**Kick-off: pneumatic mini slide, 50 mm stroke**

We supply components to machine builders, who fit them into their own assembly and handling lines. They ask us for a compact air-driven slide: one unit that moves a guided table between two end positions. We plan 1,500 a year.

**What it must do**
- Stroke 50 mm. The user can shorten it by at least 10 mm at each end.
- At 6 bar, push with at least 500 N and pull with at least 400 N.
- Run its full stroke from 1 bar and withstand 10 bar.
- Carry 10 kg at 0.3 m/s or 0.5 kg at 0.8 m/s, mounted flat, and stop it without outside help.
- Bear 1,400 N static at the middle of the table's tool holes, anywhere in the stroke.

**Room and mass**
- At home: no more than 155 mm long, 120 mm wide and 70 mm high.
- No more than 2.4 kg.

**What it meets**
- Tools: M6 screws on 40 x 40 mm on top and M6 on the front, both with 12 mm centring sleeves 40 mm apart.
- Machine: two screws 40 mm apart, either M6 from above or M8 from below, with the same sleeves.
- Air: filtered, G1/8, from the customer's 5/2 valve with exhaust throttles. Some customers need to connect at the rear.
- Signals: a 24 V switch for each end, of the type for 4 mm slots that customers stock.
- No hose or lead may move with the load.

**Use**
Dry indoor lines. Whatever wears at the end positions must be changeable with the slide left on the machine.

**Our side**
We make pneumatic components in our own machine shop. Tools with moving cores do not pay at this volume, and one fitter must be able to build and set a slide at a bench.

The designer's answer:

**Where the force fits under 70 mm**

I measure x rearward from the housing's front face, y across and z up from the base. The table moves toward -x.

500 N at 6 bar needs 833 mm² of piston. A single 32 mm bore gives 483 N, so the next standard size is 40. With 4 mm under it and 3.5 mm over it, the guide would start at z = 47.5 and the table's top, 30 mm further up, would be at 77.5. The bore would also lie where the two mounting screws have to pass.

Two bores side by side solve both problems. Two of 20 mm give only 377 N. Two of 25 mm give 2 x 491 mm² x 0.6 = 589 N out and, with 10 mm rods, 495 N back. They sit at y = ±25, z = 16.5. The guide rail's seat is then at z = 30, and the slide comes out 60 mm high. The mounting screws run down the middle between the bores.

A 6 mm cross passage at each end feeds both pistons from one G1/8 port. At 0.8 m/s the air in it moves at 982 x 0.8 / 28.3 = 28 m/s.

**Carrying 1,400 N with the table out**

The rods could be the guide. But 1,400 N at the tool holes acts 38 mm behind the yoke, so where they join it two 10 mm rods see 700 x 38 / 98 = 271 MPa. That is past yield for annealed free-cutting stainless. For a safety of 2 they would have to be 14 mm thick, which leaves a pull of 404 N before friction. So the rods only drive, and a separate ball guide carries.

A recirculating guide needs return tracks and end caps. For 50 mm I don't need them: balls in a cage travel half as far as the table, 25 mm, and stay between the rails. Each row has eleven 4 mm balls in a 61 mm cage. The outer rails are 88 mm long, which is 61 + 25 with 1 mm spare at each end.

With the table out, the load hangs 45.5 mm ahead of the middle of the rows. Each row takes 700 N, so its end ball takes 700/11 + 700 x 45.5 x 27.5 / 3,328 = 327 N upright, or 462 N along a 45° contact. I allow 540 N for uneven sharing. By my estimate a ball bears 1,170 N in a gothic groove of 2.12 mm radius, so the static safety is about 2.

That needs hardened, ground bearing steel. One centre rail is screwed to the housing and two outer rails under the table. Three set screws in the table's far leg push one outer rail sideways to take up play.

With a stop set 12 mm in, a cage can creep until its end ball is at x = -3 or x = 91. The centre rail therefore runs from -5 to 95. Its front end stands out of the housing and enters a pocket in the yoke's back.

**Keeping rods and guide from fighting**

Two rods and a ball guide, all rigidly joined, would bind on any error in spacing. Each rod therefore holds the yoke through a flanged steel bush with 0.2 mm of radial float and 0.15 mm of end play.

**Stopping half a joule**

I estimate the moving parts at 1.05 kg. Then 0.5 kg at 0.8 m/s is ½ x 1.55 x 0.64 = 0.5 J, and 10 kg at 0.3 m/s is the same.

Stops inside the bores would be hard to adjust at the front, where the rods come out. Stop screws of 42 mm hung behind the housing would make 132 + 42 = 174 mm, over the limit. I put them beside the guide at y = ±40.5, z = 48. The return stop is screwed into a lug on the housing. The forward stop rides in the table and meets a block at the housing's front. At 10 bar the block's foot sees 982 x 11.5 / 528 = 21 MPa.

Each M16x1 stop holds a polyurethane buffer, 8 mm across and 12 long, of about 630 N/mm. The stroke ends where the buffer just touches the floor of a hardened cup, so 1 bar is enough to complete it. 0.5 J squeezes it 1.3 mm, and the steel faces meet at 1.5 mm. The yoke still has 0.5 mm to the housing then, and the pistons are further from their caps.

**Making the pieces at 1,500 a year**

Housing and table are long, constant sections, so both are extruded in 6063-T6 and milled. Steel would weigh nearly three times as much and break the mass limit. The housing's die also forms the pilot bores, the two switch slots and a 3.2 mm duct to the front port. Lug and block begin as ribs and are cut back. The bores are honed and anodised.

Each bore end narrows from 28 to 27 to 25 mm by 20° ramps. The circlip groove lies in the widest part and the cross passage in the middle one, so no seal is pushed across an edge.

The yoke is milled from 6061 bar. Pistons, caps, bushes, stops and cups are turned. Cages and buffers come from plain two-plate moulds, and the small end plates behind the cages are stamped.

Bought parts are balls, seals, O-rings, wear bands, sintered rod bushes, ring magnets, spiral circlips, dowels, screws, washers and switches. Both pistons carry a magnet because they are one piece number; only the far one works the switches. Ports, switches and their leads all sit on the housing and stay still.

**Building and servicing it**

Lug and block stop the table from sliding on endways. The fitter puts in pistons and front caps from the front, then screws down the centre rail. The table is lowered over it with its outer rails already in place. The filled cages slide in from the rear as far as a pin, and end plates close them in. After the preload is set, the yoke goes on.

The rods have no flats. A pin key through the still open rear of the bore holds each piston while its rod screw is tightened. Only then do the rear caps go in. Stops, lock sleeves and switches come last.

To change a buffer, the user takes off the sleeve, unscrews the stop to the rear and pushes the buffer out.

**Check against the brief**

- Stroke 50 mm: met; at home the forward buffer's tip is 63 - 13 = 50 mm from its cup's floor. Adjustment: met, 12 mm at each end against 10.
- Force at 6 bar: 589 N and 495 N before friction; to be tested with the seals in.
- Full stroke from 1 bar: 98 N out and 82 N back are available; seal friction to be tested.
- 10 bar: up to 573 N on each cap puts 9 MPa on the circlip groove, and the block's foot sees 21 MPa. 6063-T6 yields at 160 MPa or more, so both hold; leakage to be tested.
- 10 kg at 0.3 m/s and 0.5 kg at 0.8 m/s: 0.5 J by calculation, to be tested. This relies on the exhaust throttles balancing the thrust at contact. Without them, the steel faces strike. The buffer has 0.71 - 0.50 = 0.21 J to spare, or 140 N over 1.5 mm; the thrust left at contact must be worked out before release.
- 1,400 N static: a safety of about 2 by calculation, but without the preload. Its force and the set screws' torque are needed before this counts as met. If 10 bar also holds the table against a stop, I estimate 810 N on the worst ball and the safety falls to 1.4, because the stops lie off the pistons' line.
- Size at home: met, 137 mm over the lock sleeves, 104 wide, 60 high, within 155 x 120 x 70.
- Mass: about 2.1 kg estimated against 2.4, so met; to be weighed.
- Tool, machine, port and switch interfaces: met, with M6 on 40 x 40 mm on top, M6 in the yoke, M8 below, 12 mm sleeve recesses 40 mm apart on all three, G1/8 ports and two 4 mm switch slots. The M6 mounting screws go in through 11 mm holes in the table, with the table at home.
- Rear air connection: provided by plugged M5 threads. The 3.2 mm duct would carry air at 82 m/s at full speed, so 0.8 m/s from the rear is to be tested.
- No moving hose or lead: met. Buffer change on the machine: met.

Some weak spots stay open until the machine builders say whether they suit them; if not, the buffers must be stiffer, the roof thicker, and wipers and a rod lock added. The end position shifts by about 0.15 mm for each bar, as the buffer gives, and at 10 bar outward the steel faces just meet. The table's roof over the forward stop is only 3.5 mm thick and is a cover, not a place for load. The guide has no wipers, which suits dry lines only. There is no brake, so without air the table is free to move.

design.py (build123d, millimetres) builds the pieces and their assembly, and ends with product, the parts list, where each made piece names the folder of its shop programs. Its other words: bodies: what moves as one, the first standing still; joins: how the copies of a body hold; joints: a tree, each at 0 in the pose drawn; flexible: thin and springy; stops: copies that meet at the end of a range; couples: gears, screws, belts and cables; cables: drawn only; order: each copy with the way it comes from, and how far; show: about six seconds of the product at work; stands: false if it is held, hung or bolted down; mounted: what a wall, door or bench holds; planet: wheels on a carrier; carries: the load of its use; yearly: how many are made in a year; spec: the ratings, loads, sizes and flows of such a product; drives: what moves each axis; tools: tool points with their payload. Part 1 of 2:

FILE: design.py
"""Twin-piston pneumatic mini slide with a caged ball guide: bore 25, stroke 50, elastic stops.

x runs from the housing's front face to the rear, y across with the ports at -y, z up from the base.
The slide stands retracted; the table extends toward -x.
"""
import math

from build123d import *


STROKE = 50
WIDTH = 104
HEIGHT = 60
HALF = WIDTH / 2
SIDES = (-1, 1)
EDGE = 1.5  # bevel along the top of table and yoke
LEAD = 0.4  # lead-in of seats and holes
RAMP = math.radians(20)  # lead-in wherever a seal is squeezed into a bore

# Threads: pitch and tap drill
PITCH = {2: 0.4, 3: 0.5, 4: 0.7, 5: 0.8, 6: 1, 8: 1.25, 9.728: 0.907, 16: 1}
CORE = {3: 2.5, 4: 3.3, 5: 4.2, 6: 5, 8: 6.8, 9.728: 8.8, 16: 15}
DRILL_POINT = 118
M4, M5, M6 = 4, 5, 6
M6_CLEAR = 6.6
M6_HEAD_D, M6_HEAD_DEPTH = 10.5, 6.3  # counterbore for ISO 4762 M6
M4_CLEAR, M5_CLEAR = 4.5, 5.5
M4_HEAD_D, M4_HEAD_DEPTH = 7.4, 4.2  # counterbore for ISO 4762 M4
CENTRING_D, CENTRING_DEPTH = 12, 2.6  # H7 recess for a 12 mm centring sleeve
GRID = 40  # pitch of all mounting holes
TOOL_THREAD, TOOL_DEPTH, TOOL_DRILLED = M6, 10, 13  # depths
ACCESS_D, ACCESS_X = 11, (29, 29 + GRID)  # with the table at home they stand over the mounting holes

# Housing
HOUSING_L = 118
DECK_Z = 36.5
WELL_HALF, WELL_Z = 28.5, 32.5  # the trough that the table's legs run in
LUG_X, LUG_L, LUG_Z, LUG_BEVEL = 72, 17, 58.5, 2  # carries the return stop
BLOCK_X, BLOCK_L, BLOCK_Y, BLOCK_Z = 4, 12, 30, 56  # carries the forward stop's cup
BORE_D, BORE_Y, BORE_Z = 25, 25, 16.5  # H9, honed to Ra 0.3
BELLY_R = 16  # the wall under each bore
NOTCH_FOOT, NOTCH_TOP, NOTCH_H = 13, 11.5, 4  # half widths and height of the relief round it
# Each end of a bore narrows in two ramps: O-rings pass the circlip groove, and piston seals the cross passages, without touching
MOUTH_D, CLIP_EDGE, CLIP_SLOT, CLIP_GROOVE = 28, 2.1, 1.3, 29.4  # groove to DIN 472 for a 28 mm bore
CAP_X = CLIP_EDGE + CLIP_SLOT  # depth of a cap's outer face
MOUTH_L = CAP_X + 0.8
SEAT_D, FRONT_SEAT_L, REAR_SEAT_L = 27, 22.5, 15  # the caps seal here, and the cross passages open here
FLANK_Y, FLANK_Z = 47, (3, 7, 25.5, 29)  # the hollow along the far side
SLOT_D, SLOT_MOUTH, SLOT_Y, SLOT_Z = 4.4, 3.2, 44, (11, 21.5)  # C-slots for 4 mm proximity switches
PORT_THREAD, PORT_DEPTH, PORT_DRILLED = 9.728, 7.5, 10.5  # G1/8 to ISO 228
FRONT_PORT, REAR_PORT = (19, 11), (107, 21)  # x, z
PASSAGE_D, PASSAGE_L = 6, 67  # from each port through one seat into the other
DUCT_THREAD, DUCT_DEPTH = 5, 7.5  # the plugged ducts for a supply from the rear
LONG_DUCT = (-42, 8)  # y, z; it runs through to the front port
DUCT_D, DUCT_DRILLED = 3.2, 10  # it is extruded under size, so that its ends are drilled true for their threads
SHORT_DUCT = (0, REAR_PORT[1])  # it ends in the rear cross passage
END_HOLES = ((-40, 30.5), (40, 30.5), (0, 5))  # y, z of the mounting threads in the rear face
END_THREAD, END_DEPTH, END_DRILLED = 5, 8, 10.5  # depths
MOUNT_X = ACCESS_X
MOUNT_THREAD, MOUNT_DEPTH = 8, 18  # from below; the core passes an M6 screw from above

# Guide
BALL_D, BALLS, BALL_PITCH = 4, 11, 5.5
BALL_Y, BALL_Z = 10, 38
RAIL_GAP = 1.6
# The guide's rating, in N on the middle of the tool holes. With the table out it puts 540 N on the end balls, which bear 1170 N (4200 MPa);
# against a stop at 10 bar as well they carry 810 N at most
GUIDE_LOAD = 1400
ARCH_R, CONTACT_ANGLE = 0.53 * BALL_D, math.radians(45)  # gothic arch
CASE = 1.1  # depth of hardening; under it the soft core bears about 300 MPa at most
RELIEF_W, RELIEF_DEPTH = 1.5, 2.25  # grease channel and run-out for the wheel; its depth counts from the ball's centre
ENTRY_D = 5.2  # a countersink at the rear end of each raceway leads the balls in
RAIL_HEAD_D, RAIL_HEAD_DEPTH = 9.5, 5.3  # counterbores for the centre rail's ISO 4762 M5 screws
MOUNT_HEAD_D, HEAD_ROOT = 11, 0.5  # and for the M6 mounting screws; all are round at the root for the quench
# The centre rail stays under every ball, also with a stop set in and the cages crept to their pins or end plates
CENTRE_X, CENTRE_L, CENTRE_H, CENTRE_Z = -5, 100, 12, 30  # it leaves the channel open under the tail
CENTRE_W = 2 * BALL_Y - RAIL_GAP
RAIL_SEAT_W, RAIL_SEAT_END = CENTRE_W + 0.04, CENTRE_X + CENTRE_L  # behind the rail its seat closes in a half circle
CENTRE_SCREW_X = (10, 42, 56, 82)
CENTRE_SCREW_DEPTH, CENTRE_SCREW_DRILLED = 11, 13.5
OUTER_X, OUTER_Y, OUTER_H = 73, 16, 9  # x and y of the middle of a rail's screws
OUTER_FRONT, OUTER_REAR = -48, 40  # its ends, from there
OUTER_W = 2 * (OUTER_Y - BALL_Y) - RAIL_GAP
OUTER_SCREWS, OUTER_PITCH = 4, 20
OUTER_SCREW_X = [OUTER_X + (i - (OUTER_SCREWS - 1) / 2) * OUTER_PITCH for i in range(OUTER_SCREWS)]
CAGE_L, CAGE_H, CAGE_T, CAGE_R = 61, 7, 1.3, 1
CAGE_POCKET = BALL_D + 0.1  # a hollow sphere, whose rims keep the ball until the rails close on it
CAGE_X = OUTER_X + (OUTER_FRONT + OUTER_REAR) / 2 - STROKE / 4
BALL_AT = [(CAGE_X + (i - (BALLS - 1) / 2) * BALL_PITCH, side * BALL_Y, BALL_Z) for side in SIDES for i in range(BALLS)]
PLATE_T, PLATE_H, PLATE_OUT, PLATE_IN, PLATE_R, PLATE_HOLE = 1, 8.8, 5, 6.5, 0.6, 3.2
PLATE_THREAD, PLATE_DEPTH, PLATE_DRILLED = 3, 5, 6

# Table
YOKE_GAP = 2
TABLE_X, TABLE_END = -YOKE_GAP, 115
TABLE_Z = DECK_Z + 1
LEG_Y, LEG_Z = WELL_HALF - 1, WELL_Z + 1
CEILING_Z = BALL_Z + OUTER_H / 2
DATUM_Y = OUTER_Y + OUTER_W / 2  # the near rail lies against the leg
PRELOAD_GAP = 0.5  # behind the far rail
LEG_LEAD = 1  # leads the table over its rails
STRIP_W, STRIP_DEPTH = 24, 0.5
TAIL_TOP_Y, TAIL_KNEE_Z = 24.5, 48
NEAR_CORNER_X, FAR_CORNER_X = 66, LUG_X + LUG_L
RECESS_X, RECESS_END, RECESS_Z, RECESS_R = 1, LUG_X, 56.5, 5.5  # the block runs in it
TOOL_X = (16, 16 + GRID)
PRELOAD_THREAD, PRELOAD_L, PRELOAD_Z = M4, 6, 39
PRELOAD_X = [x for x in OUTER_SCREW_X if not RECESS_END < x < FAR_CORNER_X]

# Yoke
YOKE_T, YOKE_Z = 12, 2
YOKE_FACE = TABLE_X - YOKE_T
YOKE_SCREWS = ((-32, 50), (-11, 50), (11, 50))  # y, z
YOKE_SCREW_DEPTH, YOKE_SCREW_DRILLED = 12, 14.5
DOWELS = ((-22, 48), (22, 48))  # y, z
DOWEL_D, DOWEL_L, DOWEL_IN_YOKE = 4, 12, 5
DOWEL_PILOT, DOWEL_IN_TABLE = DOWEL_D - 0.2, DOWEL_L - DOWEL_IN_YOKE
DOWEL_SPARE = 0.5  # of a seat's depth, past its dowel
DOWEL_FLOAT = 1.5  # the yoke takes the near dowel in a hole and the far one in a slot that is so much longer
# A third and a fourth dowel hang from the table's ceiling: each locates an outer rail lengthwise and keeps its cage in
PIN_X, PIN_Y, PIN_SEAT_D = OUTER_X + OUTER_FRONT - DOWEL_D / 2, 11.5, DOWEL_D - 0.02
YOKE_HOLES = [(side * 43, 10 + rise) for side in SIDES for rise in (0, GRID)]  # y, z
YOKE_CENTRING = [(side * GRID / 2, 34) for side in SIDES]  # y, z
RAIL_ROOM, RAIL_POCKET_R = 1.5, 3  # a pocket in the yoke's back clears the centre rail's front end
RAIL_POCKET_W, RAIL_POCKET_H, RAIL_POCKET_Z = CENTRE_W + 2 * RAIL_ROOM, CENTRE_H + 2 * RAIL_ROOM, CENTRE_Z + CENTRE_H / 2
RAIL_POCKET_DEPTH = 0.5 - CENTRE_X  # still clear with the yoke against the housing
FLOAT, END_PLAY = 0.2, 0.15  # of each rod in the yoke
COUPLING_D, COUPLING_T, COUPLING_SHANK = 18, 2, 11  # the flange lies between rod and yoke
COUPLING_SINK = 5.5  # takes washer and screw head
COUPLING_L = YOKE_T - COUPLING_SINK + END_PLAY
WASHER_D, WASHER_HOLE, WASHER_T = 18, 6.4, 1.6  # ISO 7093 M6

# Rods and pistons
ROD_NOMINAL = 10
ROD_D, ROD_L = ROD_NOMINAL - 0.03, 78
ROD_X = TABLE_X + COUPLING_T
ROD_LEAD_L, ROD_LEAD_ANGLE = 2, math.radians(15)  # opens the lip of the rod seal
ROD_END_D = ROD_D - 2 * ROD_LEAD_L * math.tan(ROD_LEAD_ANGLE)
ROD_THREAD, ROD_TAP_DEPTH, ROD_DRILLED = M6, 11.5, 14.5
PILOT_D, PILOT_L = 7, 5
ROD_PILOT_D = PILOT_D - 0.04
STUD_RELIEF_D, STUD_RELIEF_L, STUD_L = 4.6, 2, 15
PISTON_D, PISTON_L = BORE_D - 0.4, 21
PISTON_PILOT_L, PISTON_TAP_DEPTH, PISTON_DRILLED = 3, 14, 16.5
KEY_HOLE_D, KEY_HOLE_DEPTH, KEY_HOLE_PITCH = 4, 2.5, 14  # in the crown, for a pin key that holds the piston through the open bore
DISC_T = 3
DISC_X = ROD_X + ROD_L
PISTON_X = DISC_X + DISC_T
MAGNET_D, MAGNET_HOLE, MAGNET_T = 23, 17, 4  # about 9 mT in the slots, where the switches need 3
SPIGOT_D, SPIGOT_L = MAGNET_HOLE - 0.2, MAGNET_T + 0.2
BAND_AT, BAND_W, BAND_ROOT, BAND_SPLIT = 6.5, 4, 22, 1.5
BAND_GROOVE = BAND_W + 0.2
SEAL_AT, SEAL_W, SEAL_ROOT, SEAL_GROOVE = 14, 2.4, 19, 3
LIP = 0.25  # by which a seal's lips stand into what they press on

# Caps
CAP_D, CAP_LEAD = SEAT_D - 0.05, 0.3
RIM_D, RIM_L, CAP_BODY_L = MOUTH_D - 0.2, 1, 5.5  # the rim stops on the first ramp
ORING_BORE, ORING_CORD = 24, 1.5
ORING_ROOT, ORING_GROOVE, ORING_AT = 24.7, 2, 2.5  # it stops short of the cross passages
WIPER_D, WIPER_L = 13, 2
ROD_SEAL_D, ROD_SEAL_W, ROD_SEAL_GROOVE, ROD_SEAL_MOUTH = 16, 4, 4.2, 17  # it goes straight in, and the bush closes its groove
BUSH_L, BUSH_FLANGE_D, BUSH_FLANGE_T = 10, 22, 3  # ISO 2795 flanged bush 10 x 16 x 10
FRONT_CAP_L = WIPER_L + ROD_SEAL_GROOVE + BUSH_L - BUSH_FLANGE_T
NECK_D = BUSH_FLANGE_D  # air passes round the front cap's neck
CLIP_T, CLIP_B = 1.2, 2.6  # a spiral circlip of flat wire, without lugs, for the DIN 472 groove
CLIP_GAP, CLIP_NOTCH = 4, 1.6  # between the wire's ends, and the notch that lifts one out

# Stops
STOP_Y, STOP_Z = 40.5, 48
STOP_THREAD, STOP_L = 16, 42  # M16x1; the length leaves 12 mm of adjustment
NOSE_D, NOSE_L = 14.5, 2.5
RUN_IN = (STOP_THREAD - NOSE_D) / 2
STOP_KEY, STOP_KEY_DEPTH, STOP_KEY_PILOT = 8, 8, 8.1
SLEEVE_AF, SLEEVE_L = 19, 34
SLEEVE_CLOCK = 20  # degrees at which the sleeves come tight
CUP_D, CUP_L, CUP_PRESS = 13, 10, 0.04
COLLAR_D, COLLAR_T = 16, 3
CUP_DEPTH, CUP_VENT, CUP_ROOT = 6, 2, 0.8
CUP_SEAT_DEPTH, CUP_SEAT_PILOT, CUP_SEAT_DRILLED = 11, 12.7, 12
# The stroke ends where a buffer touches its cup's floor, unsqueezed: the table runs all of it at 1 bar, and stays at home without air.
# The buffer is Shore 55 D (150 MPa, 630 N/mm): it gives 0.15 mm for each bar, and 1.3 mm under the rated impact of 0.5 J.
BUFFER_D, BUFFER_L, BUFFER_TIP_R = 8, 12, 1
BUFFER_GAP = 1.5  # between nose and collar; past 0.7 J they meet, before yoke, pistons or cages reach their ends
POCKET_D = 9.2  # in stop and cup; the buffer swells to 8.6
POCKET_DEPTH = BUFFER_L - CUP_DEPTH - BUFFER_GAP  # in the stop
STEM_D, STEM_PRESS, WEB_T = 4, 0.2, 4  # the buffer's stem passes through the pocket's floor
BARB_D, BARB_L, BARB_PLAY = 5, 2.5, 0.15  # and catches behind it, where a worn buffer is pushed out
STOP_KEY_DRILLED = STOP_L - POCKET_DEPTH - WEB_T
NEAR_TIP_X = NEAR_CORNER_X + COLLAR_T + BUFFER_GAP
FAR_TIP_X = BLOCK_X + BLOCK_L + COLLAR_T + BUFFER_GAP + STROKE

# Proximity switches and their leads
SWITCH_L, SWITCH_PLAY, LEAD_D = 23, 0.1, 2.7
SWITCH_THREAD, SWITCH_SCREW_L, SWITCH_SCREW_X = 2, 5, -8
SWITCH_SCREW_Y = SLOT_Y - math.sqrt((SLOT_D / 2) ** 2 - (0.38 * SWITCH_THREAD) ** 2) + SWITCH_SCREW_L  # its tip bears on the slot's back
MAGNET_X = PISTON_X + MAGNET_T / 2
SWITCH_X = (MAGNET_X - STROKE, MAGNET_X)  # extended, retracted

# Turns that point a piece's z along an axis of the slide
TO_REAR, TO_FRONT, TO_NEAR, TO_FAR, DOWN = (0, 90, 0), (0, -90, 0), (90, 0, 0), (-90, 0, 0), (180, 0, 0)
LOW = (Align.CENTER, Align.CENTER, Align.MIN)
HIGH = (Align.CENTER, Align.CENTER, Align.MAX)


def point_length(d):
    return d / 2 / math.tan(math.radians(DRILL_POINT / 2))


def ramp_length(wide, narrow):
    return (wide - narrow) / 2 / math.tan(RAMP)


def half_section(points):
    """The half section of a round piece about z, through (diameter, z) points."""
    with BuildSketch(Plane.XZ) as section:
        with BuildLine():
            Polyline([(d / 2, z) for d, z in points], close=True)
        make_face()
    return section.sketch


def stepped_hole(*steps, lead=LEAD, point=False):
    """What a hole of (diameter, depth) steps takes away below z = 0, with a lead-in at its mouth."""
    mouth = steps[0][0]
    outline, top = [(0, 0), (mouth + 2 * lead, 0)] if lead else [(0, 0)], lead
    for d, depth in steps:
        outline += [(d, -top), (d, -depth)]
        top = depth
    outline.append((0, -top - point * point_length(steps[-1][0])))
    with BuildPart() as hole:
        revolve(half_section(outline), Axis.Z)
    return hole.part


def blind_thread(d, depth, drilled, lead=LEAD):
    return stepped_hole((d, depth), (CORE[d], drilled), lead=lead, point=True)


def dowel_hole(depth, d=DOWEL_D):
    return stepped_hole((d, depth + DOWEL_SPARE), (DOWEL_PILOT, depth + DOWEL_SPARE + 1), point=True)


def slot(centres, width, depth):
    """What a round-ended slot along x takes away below z = 0, with a lead-in at its mouth."""
    with BuildPart() as cut:
        with BuildSketch():
            SlotCenterToCenter(centres, width)
        extrude(amount=-depth)
        with BuildSketch():
            SlotCenterToCenter(centres, width + 2 * LEAD)
        extrude(amount=-LEAD, taper=45)
    return cut.part


def housing_section():
    """The extruded profile of the housing, in y and z, without its bores; lug and block begin as ribs."""
    foot, low, high, brow = FLANK_Z
    with BuildSketch() as section:
        with BuildLine():
            Polyline((-HALF, 0), (HALF, 0), (HALF, foot), (FLANK_Y, low), (FLANK_Y, high), (HALF, brow),
                     (HALF, LUG_Z), (BLOCK_Y, LUG_Z), (BLOCK_Y, DECK_Z), (WELL_HALF, DECK_Z), (WELL_HALF, WELL_Z),
                     (-WELL_HALF, WELL_Z), (-WELL_HALF, LUG_Z - LUG_BEVEL), (-WELL_HALF - LUG_BEVEL, LUG_Z),
                     (-HALF + LUG_BEVEL, LUG_Z), (-HALF, LUG_Z - LUG_BEVEL), close=True)
        make_face()
        for y in (-BORE_Y, BORE_Y):
            Polygon((y - NOTCH_FOOT, 0), (y + NOTCH_FOOT, 0), (y + NOTCH_TOP, NOTCH_H), (y - NOTCH_TOP, NOTCH_H), align=None, mode=Mode.SUBTRACT)
            with Locations((y, BORE_Z)):
                Circle(BELLY_R)
        with Locations([(SLOT_Y, z) for z in SLOT_Z]):
            Circle(SLOT_D / 2, mode=Mode.SUBTRACT)
            Rectangle(FLANK_Y - SLOT_Y, SLOT_MOUTH, align=(Align.MIN, Align.CENTER), mode=Mode.SUBTRACT)
        with Locations(LONG_DUCT):
            Circle(DUCT_D / 2, mode=Mode.SUBTRACT)
    return section.sketch


def cap_seat(length):
    """One end of a bore: mouth, circlip groove, the O-ring's ramp, the cap's seat and the piston seal's ramp."""
    end = -length - ramp_length(SEAT_D, BORE_D)
    with BuildPart() as seat:
        revolve(half_section([(0, 0), (MOUTH_D + 2 * LEAD, 0), (MOUTH_D, -LEAD), (MOUTH_D, -CLIP_EDGE), (CLIP_GROOVE, -CLIP_EDGE),
                              (CLIP_GROOVE, -CAP_X), (MOUTH_D, -CAP_X), (MOUTH_D, -MOUTH_L), (SEAT_D, -MOUTH_L - ramp_length(MOUTH_D, SEAT_D)),
                              (SEAT_D, -length), (BORE_D, end), (0, end)]), Axis.Z)
    return seat.part


def make_housing():
    with BuildPart() as housing:
        extrude(Plane.YZ * housing_section(), HOUSING_L, dir=(1, 0, 0))
        # The ribs are cut back to the lug and the block
        with BuildSketch(Plane.XY.offset(DECK_Z)):
            Rectangle(HOUSING_L, WIDTH, align=(Align.MIN, Align.CENTER))
            with Locations((LUG_X, 0)):
                Rectangle(LUG_L, HALF, align=(Align.MIN, Align.MAX), mode=Mode.SUBTRACT)
            with Locations((BLOCK_X, 0)):
                Rectangle(BLOCK_L, HALF, align=(Align.MIN, Align.MIN), mode=Mode.SUBTRACT)
        extrude(amount=HEIGHT, mode=Mode.SUBTRACT)
        with Locations((0, 0, BLOCK_Z)):
            Box(HOUSING_L, HALF, LUG_Z, align=Align.MIN, mode=Mode.SUBTRACT)
        # Seat of the centre rail, open to the front, and its threads
        with Locations((0, 0, WELL_Z)):
            add(slot(2 * RAIL_SEAT_END, RAIL_SEAT_W, WELL_Z - CENTRE_Z), mode=Mode.SUBTRACT)
        with Locations([(x, 0, CENTRE_Z) for x in CENTRE_SCREW_X]):
            add(blind_thread(M5, CENTRE_SCREW_DEPTH, CENTRE_SCREW_DRILLED), mode=Mode.SUBTRACT)
        # Mounting holes
        with Locations([Location((x, 0, 0), DOWN) for x in MOUNT_X]):
            add(stepped_hole((CENTRING_D, CENTRING_DEPTH), (MOUNT_THREAD, MOUNT_DEPTH), (CORE[MOUNT_THREAD], CENTRE_Z)), mode=Mode.SUBTRACT)
        with Locations([Location((HOUSING_L, y, z), TO_REAR) for y, z in END_HOLES]):
            add(blind_thread(END_THREAD, END_DEPTH, END_DRILLED, lead=0), mode=Mode.SUBTRACT)
        # Bores
        with Locations([Location((0, side * BORE_Y, BORE_Z), TO_FRONT) for side in SIDES]):
            Cylinder(BORE_D / 2, HOUSING_L, align=HIGH, mode=Mode.SUBTRACT)
            add(cap_seat(FRONT_SEAT_L), mode=Mode.SUBTRACT)
        with Locations([Location((HOUSING_L, side * BORE_Y, BORE_Z), TO_REAR) for side in SIDES]):
            add(cap_seat(REAR_SEAT_L), mode=Mode.SUBTRACT)
        # Ports, cross passages and ducts
        with Locations([Location((x, -HALF, z), TO_NEAR) for x, z in (FRONT_PORT, REAR_PORT)]):
            add(blind_thread(PORT_THREAD, PORT_DEPTH, PORT_DRILLED), mode=Mode.SUBTRACT)
            Cylinder(PASSAGE_D / 2, PASSAGE_L, align=HIGH, mode=Mode.SUBTRACT)
        with Locations(Location((HOUSING_L, *SHORT_DUCT), TO_REAR)):
            add(blind_thread(DUCT_THREAD, DUCT_DEPTH, HOUSING_L - REAR_PORT[0]), mode=Mode.SUBTRACT)
        with Locations(Location((HOUSING_L, *LONG_DUCT), TO_REAR), Location((0, *LONG_DUCT), TO_FRONT)):
            add(blind_thread(DUCT_THREAD, DUCT_DEPTH, DUCT_DRILLED), mode=Mode.SUBTRACT)
        # Thread of the return stop, seat of the forward stop's cup
        with Locations(Location((LUG_X + LUG_L, -STOP_Y, STOP_Z), TO_REAR)):
            add(stepped_hole((STOP_THREAD, LUG_L)), mode=Mode.SUBTRACT)
        with Locations(Location((BLOCK_X + BLOCK_L, STOP_Y, STOP_Z), TO_REAR)):
            add(stepped_hole((CUP_D, BLOCK_L)), mode=Mode.SUBTRACT)
    return housing.part


def table_outline(stock=0):
    """The extruded profile of the table, in y and z, with stock on the top and in the rail channel."""
    top, roof, near, far, lead = HEIGHT + stock, CEILING_Z - stock, -DATUM_Y + stock, DATUM_Y + PRELOAD_GAP - stock, LEG_LEAD + stock
    return [(-HALF, TABLE_Z), (-LEG_Y, TABLE_Z), (-LEG_Y, LEG_Z),
            (near - lead, LEG_Z), (near, LEG_Z + lead), (near, roof), (far, roof), (far, LEG_Z + lead), (far + lead, LEG_Z),
            (LEG_Y, LEG_Z), (LEG_Y, TABLE_Z), (HALF, TABLE_Z), (HALF, HEIGHT - EDGE), (HALF - EDGE - stock, top),
            (-HALF + EDGE + stock, top), (-HALF, HEIGHT - EDGE)]


def make_table():
    with BuildPart() as table:
        with BuildSketch(Plane.YZ.offset(TABLE_X)):
            Polygon(*table_outline(), align=None)
            with Locations((0, HEIGHT)):
                Rectangle(STRIP_W, 2 * STRIP_DEPTH, mode=Mode.SUBTRACT)
        extrude(amount=TABLE_END - TABLE_X)
        # The rear corners make room for the stops
        for side, x in zip(SIDES, (NEAR_CORNER_X, FAR_CORNER_X)):
            with BuildSketch(Plane.YZ.offset(x)):
                corner = [(LEG_Y, LEG_Z), (HALF, LEG_Z), (HALF, HEIGHT), (TAIL_TOP_Y, HEIGHT), (LEG_Y, TAIL_KNEE_Z)]
                Polygon(*[(side * y, z) for y, z in corner[::side]], align=None)
            extrude(amount=TABLE_END - x, mode=Mode.SUBTRACT)
        # The far side is hollow over the housing's block
        with BuildSketch(Plane.XY.offset(RECESS_Z)):
            with Locations((RECESS_X, LEG_Y)):
                RectangleRounded(RECESS_END - RECESS_X, HALF, RECESS_R, align=Align.MIN)
        extrude(amount=LEG_Z - RECESS_Z, mode=Mode.SUBTRACT)
        # Top: tool threads, centring recesses, access to the mounting screws, screws of the rails
        with Locations([(x, side * GRID / 2, HEIGHT) for x in TOOL_X for side in SIDES]):
            add(blind_thread(TOOL_THREAD, TOOL_DEPTH, TOOL_DRILLED), mode=Mode.SUBTRACT)
        with Locations([(x, 0, HEIGHT - STRIP_DEPTH) for x in TOOL_X]):
            add(stepped_hole((CENTRING_D, CENTRING_DEPTH), lead=0), mode=Mode.SUBTRACT)
        with Locations([(x, 0, HEIGHT - STRIP_DEPTH) for x in ACCESS_X]):
            add(stepped_hole((ACCESS_D, HEIGHT - CEILING_Z)), mode=Mode.SUBTRACT)
        with Locations([(x, side * OUTER_Y, HEIGHT) for x in OUTER_SCREW_X for side in SIDES]):
            add(stepped_hole((M4_HEAD_D, M4_HEAD_DEPTH), (M4_CLEAR, HEIGHT - CEILING_Z), lead=0), mode=Mode.SUBTRACT)
        # Ceiling: seats of the cage pins
        with Locations([Location((PIN_X, side * PIN_Y, CEILING_Z), DOWN) for side in SIDES]):
            add(dowel_hole(DOWEL_IN_TABLE, PIN_SEAT_D), mode=Mode.SUBTRACT)
        # Front: the yoke's screws and dowels
        with Locations([Location((TABLE_X, y, z), TO_FRONT) for y, z in YOKE_SCREWS]):
            add(blind_thread(M6, YOKE_SCREW_DEPTH, YOKE_SCREW_DRILLED), mode=Mode.SUBTRACT)
        with Locations([Location((TABLE_X, y, z), TO_FRONT) for y, z in DOWELS]):
            add(dowel_hole(DOWEL_IN_TABLE), mode=Mode.SUBTRACT)
        # Rear: seat of the return stop's cup, thread of the forward stop
        with Locations(Location((NEAR_CORNER_X, -STOP_Y, STOP_Z), TO_REAR)):
            add(stepped_hole((CUP_D, CUP_SEAT_DEPTH), (CUP_SEAT_PILOT, CUP_SEAT_DRILLED), point=True), mode=Mode.SUBTRACT)
        with Locations(Location((FAR_CORNER_X, STOP_Y, STOP_Z), TO_REAR)):
            add(stepped_hole((STOP_THREAD, LUG_L + RECESS_R)), mode=Mode.SUBTRACT)
        # Far leg: the preload screws
        with Locations([Location((x, LEG_Y, PRELOAD_Z), TO_FAR) for x in PRELOAD_X]):
            Cylinder(PRELOAD_THREAD / 2, LEG_Y - DATUM_Y, align=HIGH, mode=Mode.SUBTRACT)
    return table.part


def yoke_outline():
    return [(-HALF, YOKE_Z), (HALF, YOKE_Z), (HALF, HEIGHT - EDGE), (HALF - EDGE, HEIGHT), (-HALF + EDGE, HEIGHT), (-HALF, HEIGHT - EDGE)]


def make_yoke_plate():
    with BuildPart() as yoke:
        with BuildSketch(Plane.YZ.offset(YOKE_FACE)):
            Polygon(*yoke_outline(), align=None)
        extrude(amount=YOKE_T)
        with Locations([Location((YOKE_FACE, side * BORE_Y, BORE_Z), TO_FRONT) for side in SIDES]):
            add(stepped_hole((WASHER_D + 4 * FLOAT, COUPLING_SINK)), mode=Mode.SUBTRACT)
        with Locations([Location((YOKE_FACE, y, z), TO_FRONT) for y, z in YOKE_SCREWS]):
            add(stepped_hole((M6_HEAD_D, M6_HEAD_DEPTH), (M6_CLEAR, YOKE_T)), mode=Mode.SUBTRACT)
        with Locations([Location((YOKE_FACE, y, z), TO_FRONT) for y, z in YOKE_HOLES]):
            add(stepped_hole((TOOL_THREAD, YOKE_T)), mode=Mode.SUBTRACT)
        with Locations([Location((YOKE_FACE, y, z), TO_FRONT) for y, z in YOKE_CENTRING]):
            add(stepped_hole((CENTRING_D, CENTRING_DEPTH), (TOOL_THREAD, YOKE_T)), mode=Mode.SUBTRACT)
        with Locations(Location((TABLE_X, *DOWELS[0]), TO_REAR)):
            add(dowel_hole(DOWEL_IN_YOKE), mode=Mode.SUBTRACT)
        with Locations(Plane.YZ.offset(TABLE_X) * Pos(*DOWELS[1])):
            add(slot(DOWEL_FLOAT, DOWEL_D, DOWEL_IN_YOKE + DOWEL_SPARE), mode=Mode.SUBTRACT)
        with Locations([Location((TABLE_X, side * BORE_Y, BORE_Z), TO_REAR) for side in SIDES]):
            add(stepped_hole((COUPLING_SHANK + 2 * FLOAT, YOKE_T - COUPLING_SINK)), mode=Mode.SUBTRACT)
        for lead, depth, taper in ((0, RAIL_POCKET_DEPTH, 0), (LEAD, LEAD, 45)):
            with BuildSketch(Plane.YZ.offset(TABLE_X)):
                with Locations((0, RAIL_POCKET_Z)):
                    RectangleRounded(RAIL_POCKET_W + 2 * lead, RAIL_POCKET_H + 2 * lead, RAIL_POCKET_R + lead)
            extrude(amount=-depth, taper=taper, mode=Mode.SUBTRACT)
    return yoke.part


def raceway(y, z, way):
    """Section of a gothic arch with its grease channel, round a ball centred at y, z; the rail lies toward way."""
    back, aside = [(ARCH_R - BALL_D / 2) * part(CONTACT_ANGLE) for part in (math.cos, math.sin)]
    with BuildSketch(Plane.YZ) as groove:
        for side, mode in zip(SIDES, (Mode.ADD, Mode.INTERSECT)):
            with Locations((y - way * back, z + side * aside)):
                Circle(ARCH_R, mode=mode)
        with Locations((y + way * (RELIEF_DEPTH - RELIEF_W / 2), z)):
            Circle(RELIEF_W / 2)
    return groove.sketch


def make_centre_rail():
    groove_z = BALL_Z - CENTRE_Z
    with BuildPart() as rail:
        Box(CENTRE_L, CENTRE_W, CENTRE_H, align=(Align.MIN, Align.CENTER, Align.MIN))
        for side in SIDES:
            extrude(raceway(side * BALL_Y, groove_z, -side), CENTRE_L, dir=(1, 0, 0), mode=Mode.SUBTRACT)
        with Locations([Location((CENTRE_L, side * CENTRE_W / 2, groove_z), turn) for side, turn in zip(SIDES, (TO_NEAR, TO_FAR))]):
            Cone(0, ENTRY_D / 2, ENTRY_D / 2, align=HIGH, mode=Mode.SUBTRACT)
        for places, head, depth, clear in ((CENTRE_SCREW_X, RAIL_HEAD_D, RAIL_HEAD_DEPTH, M5_CLEAR), (MOUNT_X, MOUNT_HEAD_D, M6_HEAD_DEPTH, M6_CLEAR)):
            with Locations([(x - CENTRE_X, 0, CENTRE_H) for x in places]):
                add(stepped_hole((head, depth), (clear, CENTRE_H)), mode=Mode.SUBTRACT)
            fillet(rims(rail, CENTRE_H - depth, head), HEAD_ROOT)
    return rail.part


def make_outer_rail():
    """The far one; the near one is the same piece, turned over."""
    with BuildPart() as rail:
        with Locations((OUTER_FRONT, 0, 0)):
            Box(OUTER_REAR - OUTER_FRONT, OUTER_W, OUTER_H, align=(Align.MIN, Align.CENTER, Align.CENTER))
        extrude(raceway(BALL_Y - OUTER_Y, 0, 1), -OUTER_FRONT, both=True, mode=Mode.SUBTRACT)
        with Locations(Location((OUTER_REAR, -OUTER_W / 2, 0), TO_NEAR)):
            Cone(0, ENTRY_D / 2, ENTRY_D / 2, align=HIGH, mode=Mode.SUBTRACT)
        with GridLocations(OUTER_PITCH, 0, OUTER_SCREWS, 1):
            Cylinder(M4 / 2, OUTER_H, mode=Mode.SUBTRACT)
        with Locations(Location((OUTER_REAR, 0, 0), TO_REAR)):
            add(blind_thread(PLATE_THREAD, PLATE_DEPTH, PLATE_DRILLED, lead=0), mode=Mode.SUBTRACT)
    return rail.part


def make_ball_cage():
    with BuildPart() as cage:
        with BuildSketch():
            RectangleRounded(CAGE_L, CAGE_H, CAGE_R)
        extrude(amount=CAGE_T / 2, both=True)
        with GridLocations(BALL_PITCH, 0, BALLS, 1):
            Sphere(CAGE_POCKET / 2, mode=Mode.SUBTRACT)
    return cage.part


def make_end_plate():
    with BuildPart() as plate:
        with BuildSketch():
            with Locations((0, -PLATE_IN)):
                RectangleRounded(PLATE_H, PLATE_IN + PLATE_OUT, PLATE_R, align=(Align.CENTER, Align.MIN))
            Circle(PLATE_HOLE / 2, mode=Mode.SUBTRACT)
        extrude(amount=PLATE_T)
    return plate.part


def rims(part, z, d):
    """The round edge of diameter d at height z."""
    return part.edges().filter_by(GeomType.CIRCLE).filter_by(lambda e: abs(e.radius - d / 2) < 1e-4 and abs(e.arc_center.Z - z) < 1e-4)


def ring(outer, inner, z, width):
    """The half section of a plain ring or groove."""
    return half_section([(inner, z), (outer, z), (outer, z + width), (inner, z + width)])


def make_piston_rod():
    tip = ROD_L + STUD_L
    with BuildPart() as rod:
        revolve(half_section([(0, 0), (ROD_END_D, 0), (ROD_D, ROD_LEAD_L), (ROD_D, ROD_L), (0, ROD_L)]), Axis.Z)
        Cylinder(ROD_PILOT_D / 2, ROD_L + PILOT_L, align=LOW)
        Cylinder(ROD_THREAD / 2, tip, align=LOW)
        revolve(ring(PILOT_D, STUD_RELIEF_D, ROD_L + PILOT_L, STUD_RELIEF_L), Axis.Z, mode=Mode.SUBTRACT)
        chamfer(rims(rod, tip, ROD_THREAD), 2 * LEAD)
        with Locations(Location((0, 0, 0), DOWN)):
            add(blind_thread(ROD_THREAD, ROD_TAP_DEPTH, ROD_DRILLED), mode=Mode.SUBTRACT)
    return rod.part


def make_piston():
    with BuildPart() as piston:
        Cylinder(PISTON_D / 2, PISTON_L, align=LOW)
        revolve(ring(PISTON_D, SPIGOT_D, 0, SPIGOT_L), Axis.Z, mode=Mode.SUBTRACT)
        revolve(ring(PISTON_D, BAND_ROOT, BAND_AT, BAND_GROOVE), Axis.Z, mode=Mode.SUBTRACT)
        revolve(ring(PISTON_D, SEAL_ROOT, SEAL_AT, SEAL_GROOVE), Axis.Z, mode=Mode.SUBTRACT)
        chamfer(rims(piston, 0, SPIGOT_D) + rims(piston, SPIGOT_L, PISTON_D) + rims(piston, PISTON_L, PISTON_D), LEAD)
        with Locations(Location((0, 0, 0), DOWN)):
            add(stepped_hole((PILOT_D, PISTON_PILOT_L), (ROD_THREAD, PISTON_TAP_DEPTH), (CORE[ROD_THREAD], PISTON_DRILLED), point=True), mode=Mode.SUBTRACT)
        with Locations([(0, side * KEY_HOLE_PITCH / 2, PISTON_L) for side in SIDES]):
            add(stepped_hole((KEY_HOLE_D, KEY_HOLE_DEPTH), lead=0, point=True), mode=Mode.SUBTRACT)
    return piston.part


def make_piston_disc():
    with BuildPart() as disc:
        Cylinder(PISTON_D / 2, DISC_T, align=LOW)
        chamfer(rims(disc, 0, PISTON_D), LEAD)
        with Locations(Location((0, 0, 0), DOWN)):
            add(stepped_hole((PILOT_D, DISC_T)), mode=Mode.SUBTRACT)
    return disc.part


def make_coupling_bush():
    with BuildPart() as bush:
        Cylinder(COUPLING_D / 2, COUPLING_T, align=LOW)
        Cylinder(COUPLING_SHANK / 2, COUPLING_T + COUPLING_L, align=LOW)
        chamfer(rims(bush, 0, COUPLING_D) + rims(bush, COUPLING_T + COUPLING_L, COUPLING_SHANK), LEAD)
        with Locations(Location((0, 0, 0), DOWN)):
            Hole(M6_CLEAR / 2)
    return bush.part


def cap_outline():
    """(diameter, z) of what both caps share, from the outer face: rim, cone and body."""
    return [(RIM_D - 2 * CAP_LEAD, 0), (RIM_D, CAP_LEAD), (RIM_D, RIM_L), (CAP_D, RIM_L + ramp_length(RIM_D, CAP_D)),
            (CAP_D, CAP_BODY_L - CAP_LEAD), (CAP_D - 2 * CAP_LEAD, CAP_BODY_L)]


def make_front_cap():
    mouth = FRONT_CAP_L - ramp_length(ROD_SEAL_MOUTH, ROD_SEAL_D)
    with BuildPart() as cap:
        revolve(half_section([(WIPER_D, 0), *cap_outline(), (NECK_D, CAP_BODY_L), (NECK_D, FRONT_CAP_L),
                              (ROD_SEAL_MOUTH, FRONT_CAP_L), (ROD_SEAL_D, mouth), (ROD_SEAL_D, WIPER_L), (WIPER_D, WIPER_L)]), Axis.Z)
        chamfer(rims(cap, FRONT_CAP_L, NECK_D), CAP_LEAD)
        revolve(ring(MOUTH_D, ORING_ROOT, ORING_AT, ORING_GROOVE), Axis.Z, mode=Mode.SUBTRACT)
    return cap.part


def make_rear_cap():
    with BuildPart() as cap:
        revolve(half_section([(0, 0), *cap_outline(), (0, CAP_BODY_L)]), Axis.Z)
        revolve(ring(MOUTH_D, ORING_ROOT, ORING_AT, ORING_GROOVE), Axis.Z, mode=Mode.SUBTRACT)
    return cap.part


def make_stop_screw():
    with BuildPart() as stop:
        revolve(half_section([(0, 0), (NOSE_D, 0), (NOSE_D, NOSE_L), (STOP_THREAD, NOSE_L + RUN_IN), (STOP_THREAD, STOP_L - RUN_IN),
                              (NOSE_D, STOP_L), (0, STOP_L)]), Axis.Z)
        chamfer(rims(stop, 0, NOSE_D), LEAD)
        with Locations(Location((0, 0, 0), DOWN)):
            add(stepped_hole((POCKET_D, POCKET_DEPTH), (STEM_D, POCKET_DEPTH + WEB_T)), mode=Mode.SUBTRACT)
        with Locations((0, 0, STOP_L)):
            add(stepped_hole((STOP_KEY_PILOT, STOP_KEY_DRILLED)), mode=Mode.SUBTRACT)
        with BuildSketch(Plane.XY.offset(STOP_L)):
            RegularPolygon(STOP_KEY / 2, 6, major_radius=False)
        extrude(amount=-STOP_KEY_DEPTH, mode=Mode.SUBTRACT)
    return stop.part


def sleeve_ends():
    """(diameter, depth) of the 30 degree cones that take the corners off the lock sleeve's ends."""
    face, beyond = SLEEVE_AF - 0.4, SLEEVE_AF + 3.6
    return (face, 0), (beyond, (beyond - face) / 2 * math.tan(math.radians(30)))


def make_lock_sleeve():
    (face, _), (beyond, depth) = sleeve_ends()
    with BuildPart() as sleeve:
        with BuildSketch():
            RegularPolygon(SLEEVE_AF / 2, 6, major_radius=False)
        extrude(amount=SLEEVE_L)
        revolve(half_section([(0, 0), (face, 0), (beyond, depth), (beyond, SLEEVE_L - depth), (face, SLEEVE_L), (0, SLEEVE_L)]), Axis.Z, mode=Mode.INTERSECT)
        with Locations((0, 0, SLEEVE_L), Location((0, 0, 0), DOWN)):
            add(stepped_hole((STOP_THREAD, SLEEVE_L / 2)), mode=Mode.SUBTRACT)
    return sleeve.part


def make_stop_cup():
    with BuildPart() as cup:
        Cylinder(COLLAR_D / 2, COLLAR_T, align=LOW)
        Cylinder((CUP_D + CUP_PRESS) / 2, CUP_L, align=HIGH)
        chamfer(rims(cup, COLLAR_T, COLLAR_D) + rims(cup, -CUP_L, CUP_D + CUP_PRESS), LEAD)
        with Locations((0, 0, COLLAR_T)):
            add(stepped_hole((POCKET_D, CUP_DEPTH), (CUP_VENT, COLLAR_T + CUP_L)), mode=Mode.SUBTRACT)
        fillet(rims(cup, COLLAR_T - CUP_DEPTH, POCKET_D), CUP_ROOT)
    return cup.part


def make_buffer():
    """At its free length, with its shoulder at z = 0."""
    stem, catch = STEM_D + STEM_PRESS, WEB_T + BARB_PLAY
    with BuildPart() as buffer:
        Cylinder(BUFFER_D / 2, BUFFER_L, align=HIGH)
        revolve(half_section([(0, 0), (stem, 0), (stem, catch), (BARB_D, catch + 0.2), (STEM_D - 2 * LEAD, catch + BARB_L), (0, catch + BARB_L)]), Axis.Z)
        fillet(rims(buffer, -BUFFER_L, BUFFER_D), BUFFER_TIP_R)
    return buffer.part


# Bought parts

def make_cap_screw(d, length):
    """ISO 4762."""
    head, key = {M4: (7, 3), M5: (8.5, 4), M6: (10, 5)}[d]
    with BuildPart() as screw:
        Cylinder(head / 2, d, align=LOW)
        Cylinder(d / 2, length, align=HIGH)
        chamfer(rims(screw, d, head) + rims(screw, -length, d), d / 10)
        with BuildSketch(Plane.XY.offset(d)):
            RegularPolygon(key / 2, 6, major_radius=False)
        extrude(amount=-0.55 * d, mode=Mode.SUBTRACT)
    return screw.part


def make_button_screw(d, length):
    """ISO 7380."""
    head, key = {PLATE_THREAD: (5.7, 2), M6: (10.5, 4)}[d]
    top, rim, crown, tip = 0.55 * d, 0.08 * d, 0.2 * head, 0.1 * d
    with BuildPart() as screw:
        with BuildSketch(Plane.XZ):
            with BuildLine():
                Polyline((crown, top), (0, top), (0, -length), (d / 2 - tip, -length), (d / 2, tip - length), (d / 2, 0), (head / 2, 0), (head / 2, rim))
                RadiusArc((head / 2, rim), (crown, top), -d)
            make_face()
        revolve(axis=Axis.Z)
        with BuildSketch(Plane.XY.offset(top)):
            RegularPolygon(key / 2, 6, major_radius=False)
        extrude(amount=-0.36 * d, mode=Mode.SUBTRACT)
    return screw.part


def make_set_screw(d, length=6):
    """ISO 4026."""
    with BuildPart() as screw:
        Cylinder(d / 2, length, align=HIGH)
        chamfer(rims(screw, -length, d), 0.12 * d)
        with BuildSketch():
            RegularPolygon(d / 4, 6, major_radius=False)
        extrude(amount=-2.3, mode=Mode.SUBTRACT)
    return screw.part


def make_dowel():
    """ISO 2338."""
    with BuildPart() as dowel:
        Cylinder(DOWEL_D / 2, DOWEL_L, align=LOW)
        chamfer(dowel.edges().filter_by(GeomType.CIRCLE), DOWEL_D / 10)
    return dowel.part


def make_ball():
    with BuildPart() as ball:
        Sphere(BALL_D / 2)
    return ball.part


def make_o_ring():
    """Stretched as it sits, so that it presses on both the groove's root and the seat."""
    with BuildPart() as o_ring:
        Torus((ORING_ROOT + SEAT_D) / 4, ORING_CORD / 2)
    return o_ring.part


def make_coupling_washer():
    with BuildPart() as washer:
        revolve(ring(WASHER_D, WASHER_HOLE, 0, WASHER_T), Axis.Z)
    return washer.part


def make_ring_magnet():
    with BuildPart() as magnet:
        revolve(ring(MAGNET_D, MAGNET_HOLE, 0, MAGNET_T), Axis.Z)
        chamfer(magnet.edges().filter_by(GeomType.CIRCLE), 0.3)
    return magnet.part


def make_wear_band():
    with BuildPart() as band:
        revolve(ring(BORE_D - 0.06, BAND_ROOT, 0, BAND_W), Axis.Z)
        Box(BORE_D, BAND_SPLIT, BAND_W, align=(Align.MIN, Align.CENTER, Align.MIN), mode=Mode.SUBTRACT)
    return band.part


def make_piston_seal():
    """Two round beads and a waist between them; it seals both ways."""
    inner, outer, w = SEAL_ROOT - 2 * LIP, BORE_D + 2 * LIP, SEAL_W / 2
    middle = (inner + outer) / 2
    flank = [(inner, 0.4 * w), (inner + SEAL_W / 2, w), (middle - 1, w), (middle, 0.6 * w), (middle + 1, w), (outer - SEAL_W / 2, w), (outer, 0.4 * w)]
    with BuildPart() as seal:
        revolve(half_section(flank + [(d, -z) for d, z in flank[::-1]]), Axis.Z)
    return seal.part


def make_rod_seal():
    """A U-cup that opens to +z, toward the air, with a wiper lip on its heel."""
    rod, groove, w = ROD_NOMINAL, ROD_SEAL_D, ROD_SEAL_W
    with BuildPart() as seal:
        revolve(half_section([(rod - 0.2, -0.4), (rod + 1, -0.4), (rod + 2, 0), (groove, 0), (groove, 0.5 * w), (groove + 2 * LIP, 0.85 * w),
                              (groove - 1.2, w), ((rod + groove) / 2, 0.55 * w), (rod + 1.2, w), (rod - 2 * LIP, 0.85 * w),
                              (rod + 0.4, 0.4 * w), (rod + 0.4, 0.1 * w)]), Axis.Z)
    return seal.part


def make_rod_bush():
    """The flange's underside is at z = 0."""
    end = BUSH_FLANGE_T - BUSH_L
    with BuildPart() as bush:
        revolve(ring(ROD_SEAL_D, ROD_NOMINAL, end, BUSH_L), Axis.Z)
        revolve(ring(BUSH_FLANGE_D, ROD_NOMINAL, 0, BUSH_FLANGE_T), Axis.Z)
        ends = bush.edges().filter_by(GeomType.CIRCLE).group_by(Axis.Z)
        chamfer(ends[0] + ends[-1], LEAD)
    return bush.part


def make_circlip():
    """As it lies in its groove, with the wire's ends at -y; between them it is one turn thick."""
    inner = CLIP_GROOVE - 2 * CLIP_B
    with BuildPart() as clip:
        revolve(ring(CLIP_GROOVE, inner, 0, CLIP_T), Axis.Z)
        with BuildSketch(Plane.XY.offset(CLIP_T / 2)):
            Rectangle(CLIP_GAP, CLIP_GROOVE, align=(Align.CENTER, Align.MAX))
            with Locations((CLIP_GAP, -inner / 2 + CLIP_NOTCH / 2)):
                Circle(CLIP_NOTCH / 2)
        extrude(amount=CLIP_T / 2, mode=Mode.SUBTRACT)
    return clip.part


def make_proximity_switch():
    """Along x; its rib fills the slot's mouth and holds the clamping screw."""
    with BuildPart() as switch:
        with BuildSketch(Plane.YZ):
            Circle(SLOT_D / 2 - SWITCH_PLAY / 4)
            Rectangle(FLANK_Y - SLOT_Y, SLOT_MOUTH - SWITCH_PLAY, align=(Align.MIN, Align.CENTER))
        extrude(amount=SWITCH_L / 2, both=True)
        with Locations(Location((SWITCH_SCREW_X, 0, 0), TO_FAR)):
            Hole(SWITCH_THREAD / 2)
    return switch.part


def on_bores(x, turn=TO_REAR):
    return [Location((x, side * BORE_Y, BORE_Z), turn) for side in SIDES]


def on_rail_ends(proud):
    """At the rear end of both outer rails, z outward and -y toward the centre rail."""
    return [Location((OUTER_X + OUTER_REAR + proud, side * OUTER_Y, BALL_Z), (0, 90, 90 - 90 * side)) for side in SIDES]

if __name__ == "__main__":
    outer_rail, cage, ball, end_plate, plate_screw = make_outer_rail(), make_ball_cage(), make_ball(), make_end_plate(), make_button_screw(PLATE_THREAD, 5)
    rod, piston, disc, magnet, band, piston_seal = make_piston_rod(), make_piston(), make_piston_disc(), make_ring_magnet(), make_wear_band(), make_piston_seal()
    front_cap, rear_cap, rod_seal, rod_bush, o_ring, circlip = make_front_cap(), make_rear_cap(), make_rod_seal(), make_rod_bush(), make_o_ring(), make_circlip()
    coupling, washer, rod_screw, dowel = make_coupling_bush(), make_coupling_washer(), make_button_screw(M6, 20), make_dowel()
    stop, sleeve, cup, buffer = make_stop_screw(), make_lock_sleeve(), make_stop_cup(), make_buffer()
    m4_screw, m5_screw, m6_screw = make_cap_screw(M4, 20), make_cap_screw(M5, 16), make_cap_screw(M6, 16)
    duct_plug, preload_screw = make_set_screw(DUCT_THREAD), make_set_screw(PRELOAD_THREAD, PRELOAD_L)
    switch, switch_screw = make_proximity_switch(), make_set_screw(SWITCH_THREAD, SWITCH_SCREW_L)
    rear_cap_x, o_ring_at = HOUSING_L - CAP_X, ORING_AT + ORING_GROOVE / 2
    tips = [Location((x, side * STOP_Y, STOP_Z), TO_REAR) for side, x in zip(SIDES, (NEAR_TIP_X, FAR_TIP_X))]
    assembly = Compound(children=[
        Location() * make_housing(),  # Housing-1
        Location() * make_table(),  # Table-1
        Location() * make_yoke_plate(),  # Yoke plate-1
        Location((CENTRE_X, 0, CENTRE_Z)) * make_centre_rail(),  # Centre rail-1
        *[Location((x, 0, CENTRE_Z + CENTRE_H - RAIL_HEAD_DEPTH)) * m5_screw for x in CENTRE_SCREW_X],  # Centre rail screw
        *[Location((OUTER_X, side * OUTER_Y, BALL_Z), (90 - 90 * side, 0, 0)) * outer_rail for side in SIDES],  # Outer rail
        *[Location((x, side * OUTER_Y, HEIGHT - M4_HEAD_DEPTH)) * m4_screw for side in SIDES for x in OUTER_SCREW_X],  # Outer rail screw
        *[Location((x, DATUM_Y + PRELOAD_L, PRELOAD_Z), TO_FAR) * preload_screw for x in PRELOAD_X],  # Preload screw
        *[Location((PIN_X, side * PIN_Y, CEILING_Z + DOWEL_IN_TABLE), DOWN) * dowel for side in SIDES],  # Cage pin
        *[place * end_plate for place in on_rail_ends(0)],  # End plate
        *[place * plate_screw for place in on_rail_ends(PLATE_T)],  # End plate screw
        *[Location((CAGE_X, side * BALL_Y, BALL_Z), TO_NEAR) * cage for side in SIDES],  # Ball cage
        *[Location(at, (0, 0, 90)) * ball for at in BALL_AT],  # Ball
        *[Location((YOKE_FACE + M6_HEAD_DEPTH, y, z), TO_FRONT) * m6_screw for y, z in YOKE_SCREWS],  # Yoke screw
        *[Location((TABLE_X - DOWEL_IN_YOKE, y, z), TO_REAR) * dowel for y, z in DOWELS],  # Dowel
        *[place * rod for place in on_bores(ROD_X)],  # Piston rod
        *[place * disc for place in on_bores(DISC_X)],  # Piston disc
        *[place * piston for place in on_bores(PISTON_X)],  # Piston
        *[place * magnet for place in on_bores(PISTON_X + (SPIGOT_L - MAGNET_T) / 2)],  # Ring magnet
        *[place * band for place in on_bores(PISTON_X + BAND_AT + (BAND_GROOVE - BAND_W) / 2)],  # Wear band
        *[place * piston_seal for place in on_bores(PISTON_X + SEAL_AT + SEAL_GROOVE / 2)],  # Piston seal
        *[place * washer for place in on_bores(TABLE_X - COUPLING_L, TO_FRONT)],  # Coupling washer
        *[place * coupling for place in on_bores(ROD_X, TO_FRONT)],  # Coupling bush
        *[place * rod_screw for place in on_bores(TABLE_X - COUPLING_L - WASHER_T, TO_FRONT)],  # Rod screw
        *[place * front_cap for place in on_bores(CAP_X)],  # Front cap
        *[place * rod_seal for place in on_bores(CAP_X + WIPER_L)],  # Rod seal
        *[place * rod_bush for place in on_bores(CAP_X + FRONT_CAP_L)],  # Rod bush
        *[place * rear_cap for place in on_bores(rear_cap_x, TO_FRONT)],  # Rear cap
        *[place * o_ring for place in on_bores(CAP_X + o_ring_at) + on_bores(rear_cap_x - o_ring_at)],  # O-ring
        *[place * circlip for place in on_bores(CAP_X, TO_FRONT) + on_bores(rear_cap_x)],  # Circlip
        Location((0, *LONG_DUCT), TO_FRONT) * duct_plug,  # Duct plug-1
        Location((HOUSING_L, *LONG_DUCT), TO_REAR) * duct_plug,  # Duct plug-2
        Location((HOUSING_L, *SHORT_DUCT), TO_REAR) * duct_plug,  # Duct plug-3
        *[place * stop for place in tips],  # Stop screw
        *[place * Pos(0, 0, POCKET_DEPTH) * buffer for place in tips],  # Buffer
        Location((LUG_X + LUG_L, -STOP_Y, STOP_Z), (0, 90, SLEEVE_CLOCK + 90)) * sleeve,  # Lock sleeve-1
        Location((FAR_CORNER_X, STOP_Y, STOP_Z), (0, 90, SLEEVE_CLOCK + 90)) * sleeve,  # Lock sleeve-2
        Location((NEAR_CORNER_X, -STOP_Y, STOP_Z), TO_REAR) * cup,  # Stop cup-1
        Location((BLOCK_X + BLOCK_L, STOP_Y, STOP_Z), TO_REAR) * cup,  # Stop cup-2
        *[Location((x, SLOT_Y, z)) * switch for x, z in zip(SWITCH_X, SLOT_Z)],  # Proximity switch
        *[Location((x + SWITCH_SCREW_X, SWITCH_SCREW_Y, z), TO_FAR) * switch_screw for x, z in zip(SWITCH_X, SLOT_Z)],  # Switch screw
    ])


def copies(name, first, last=None):
    return [f"{name}-{i}" for i in range(first, (last or first) + 1)]


def both(*names):
    return [copy for name in names for copy in copies(name, 1, 2)]


def thread(male, d, start, end):
    return {"male": male, "d": d, "pitch": PITCH[d], "from": list(start), "to": list(end)}


def put(what, way=None, travel=None):
    step = {"put": [what] if isinstance(what, str) else what}
    return {**step, "from": way, "travel": travel} if way else step


FROM_FRONT, FROM_REAR, FROM_ABOVE, FROM_BELOW, FROM_FAR = [-1, 0, 0], [1, 0, 0], [0, 0, 1], [0, 0, -1], [0, 1, 0]


def cylinder_steps(n):
    """Piston and front cap of one bore."""
    return [
        {"group": f"piston {n}", "steps": [
            put(f"Piston-{n}"), put(f"Ring magnet-{n}", FROM_FRONT, 10), put(f"Piston disc-{n}", FROM_FRONT, 10), put(f"Piston rod-{n}", FROM_FRONT, 20),
            put(f"Wear band-{n}", FROM_REAR, 20), put(f"Piston seal-{n}", FROM_REAR, 12)]},
        put(f"@piston {n}", FROM_FRONT, 110),
        {"group": f"front cap {n}", "steps": [
            put(f"Front cap-{n}"), put(f"Rod seal-{n}", FROM_REAR, 15), put(f"Rod bush-{n}", FROM_REAR, 12), put(f"O-ring-{n}", FROM_REAR, 15)]},
        put(f"@front cap {n}", FROM_FRONT, 25), put(f"Circlip-{n}", FROM_FRONT, 10)]


def ball_row_steps(n):
    """With the table at home, one row of balls slides in from the rear as far as its cage pin, which times it."""
    return [
        {"group": f"ball row {n}", "steps": [put(f"Ball cage-{n}"), put(copies("Ball", (n - 1) * BALLS + 1, n * BALLS), [0, SIDES[n - 1], 0], 8)]},
        put(f"@ball row {n}", FROM_REAR, 100), put(f"End plate-{n}", FROM_REAR, 10), put(f"End plate screw-{n}", FROM_REAR, 12)]


def coupling_steps(n):
    """A pin key in the piston's crown takes the driver's push and torque; only then is the bore closed."""
    return [
        {"group": f"rod screw {n}", "steps": [put(f"Rod screw-{n}"), put(f"Coupling washer-{n}", FROM_REAR, 25)]},
        put(f"@rod screw {n}", FROM_FRONT, 30),
        {"group": f"rear cap {n}", "steps": [put(f"Rear cap-{n}"), put(f"O-ring-{n + 2}", FROM_FRONT, 8)]},
        put(f"@rear cap {n}", FROM_REAR, 15), put(f"Circlip-{n + 2}", FROM_REAR, 10)]


def stop_steps(n):
    return [{"group": f"stop {n}", "steps": [put(f"Stop screw-{n}"), put(f"Buffer-{n}", FROM_FRONT, 30)]},
            put(f"@stop {n}", FROM_REAR, 70), put(f"Lock sleeve-{n}", FROM_REAR, 35)]


def lead_way(n):
    """From a switch rearward in its slot to the housing's rear face."""
    return [["housing", [x, SLOT_Y, SLOT_Z[n]], [1, 0, 0]] for x in (SWITCH_X[n] + SWITCH_L / 2, HOUSING_L)]


WORKING_BAR, MOST_BAR = 6, 10
PUSH_PER_BAR = 2 * math.pi * BORE_D ** 2 / 4 / 10  # N
PULL_PER_BAR = 2 * math.pi * (BORE_D ** 2 - ROD_NOMINAL ** 2) / 4 / 10
ROLLING = [(i + 1, i // BALLS + 1, at) for i, at in enumerate(BALL_AT)]  # ball, row, centre
BALL_TURN = math.degrees(1 / (BALL_D * math.cos(CONTACT_ANGLE)))  # degrees for each mm of stroke, rolling on the flanks of the arches
ANODISED = "#d6d7db anodised aluminium"

product = {
    "name": "Pneumatic mini slide, twin piston, bore 25, stroke 50",
    "yearly": 1500,
    "pieces": {
        "Housing": {"folder": "housing", "material": "aluminium 6063-T6", "finish": ANODISED, "threads": [
            thread(False, STOP_THREAD, (LUG_X, -STOP_Y, STOP_Z), (LUG_X + LUG_L, -STOP_Y, STOP_Z))]},
        "Table": {"folder": "table", "material": "aluminium 6063-T6", "finish": ANODISED, "threads": [
            thread(False, STOP_THREAD, (RECESS_END, STOP_Y, STOP_Z), (FAR_CORNER_X, STOP_Y, STOP_Z))]},
        "Yoke plate": {"folder": "yoke_plate", "material": "aluminium 6061-T6", "finish": "#c6c6cc anodised aluminium"},
        "Centre rail": {"folder": "centre_rail", "material": "bearing steel 100Cr6", "finish": "ground steel"},
        "Outer rail": {"folder": "outer_rail", "material": "bearing steel 100Cr6", "finish": "ground steel"},
        "Ball cage": {"folder": "ball_cage", "material": "acetal (POM)", "finish": "white plastic"},
        "End plate": {"folder": "end_plate", "material": "stainless steel 304", "finish": "stainless steel"},
        "Piston rod": {"folder": "piston_rod", "material": "stainless steel 303", "finish": "stainless steel", "threads": [
            thread(True, ROD_THREAD, (0, 0, ROD_L + PILOT_L + STUD_RELIEF_L), (0, 0, ROD_L + STUD_L))]},
        "Piston": {"folder": "piston", "material": "aluminium 6061-T6", "finish": "aluminium", "threads": [
            thread(False, ROD_THREAD, (0, 0, PISTON_PILOT_L), (0, 0, PISTON_TAP_DEPTH))]},
        "Piston disc": {"folder": "piston_disc", "material": "aluminium 6061-T6", "finish": "aluminium"},
        "Coupling bush": {"folder": "coupling_bush", "material": "free-cutting steel 11SMnPb30", "finish": "zinc steel"},
        "Front cap": {"folder": "front_cap", "material": "aluminium 6061-T6", "finish": ANODISED},
        "Rear cap": {"folder": "rear_cap", "material": "aluminium 6061-T6", "finish": ANODISED},
        "Stop screw": {"folder": "stop_screw", "material": "steel C45", "finish": "zinc steel", "threads": [
            thread(True, STOP_THREAD, (0, 0, NOSE_L), (0, 0, STOP_L))]},
        "Lock sleeve": {"folder": "lock_sleeve", "material": "free-cutting steel 11SMnPb30", "finish": "#93a0ad zinc steel", "threads": [
            thread(False, STOP_THREAD, (0, 0, 0), (0, 0, SLEEVE_L))]},
        "Stop cup": {"folder": "stop_cup", "material": "stainless steel 420", "finish": "stainless steel"},
        "Buffer": {"folder": "buffer", "material": "TPU", "finish": "black plastic"},
        "Centre rail screw": {"bought": "ISO4762 M5x16"},
        "Outer rail screw": {"bought": "ISO4762 M4x20", "finish": "zinc steel"},
        "Yoke screw": {"bought": "ISO4762 M6x16", "finish": "zinc steel"},
        "Rod screw": {"bought": "ISO7380 M6x20", "finish": "zinc steel"},
        "End plate screw": {"bought": "ISO7380 M3x5", "finish": "zinc steel"},
        "Preload screw": {"bought": "ISO4026 M4x6"},
        "Duct plug": {"bought": "ISO4026 M5x6", "finish": "stainless steel"},
        "Dowel": {"bought": "ISO2338 4x12"},
        "Cage pin": {"bought": "ISO2338 4x12"},
        "Ball": {"bought": f"BALL {BALL_D}"},
        "O-ring": {"bought": f"ORING {ORING_BORE}x{ORING_CORD}", "material": "rubber NBR"},
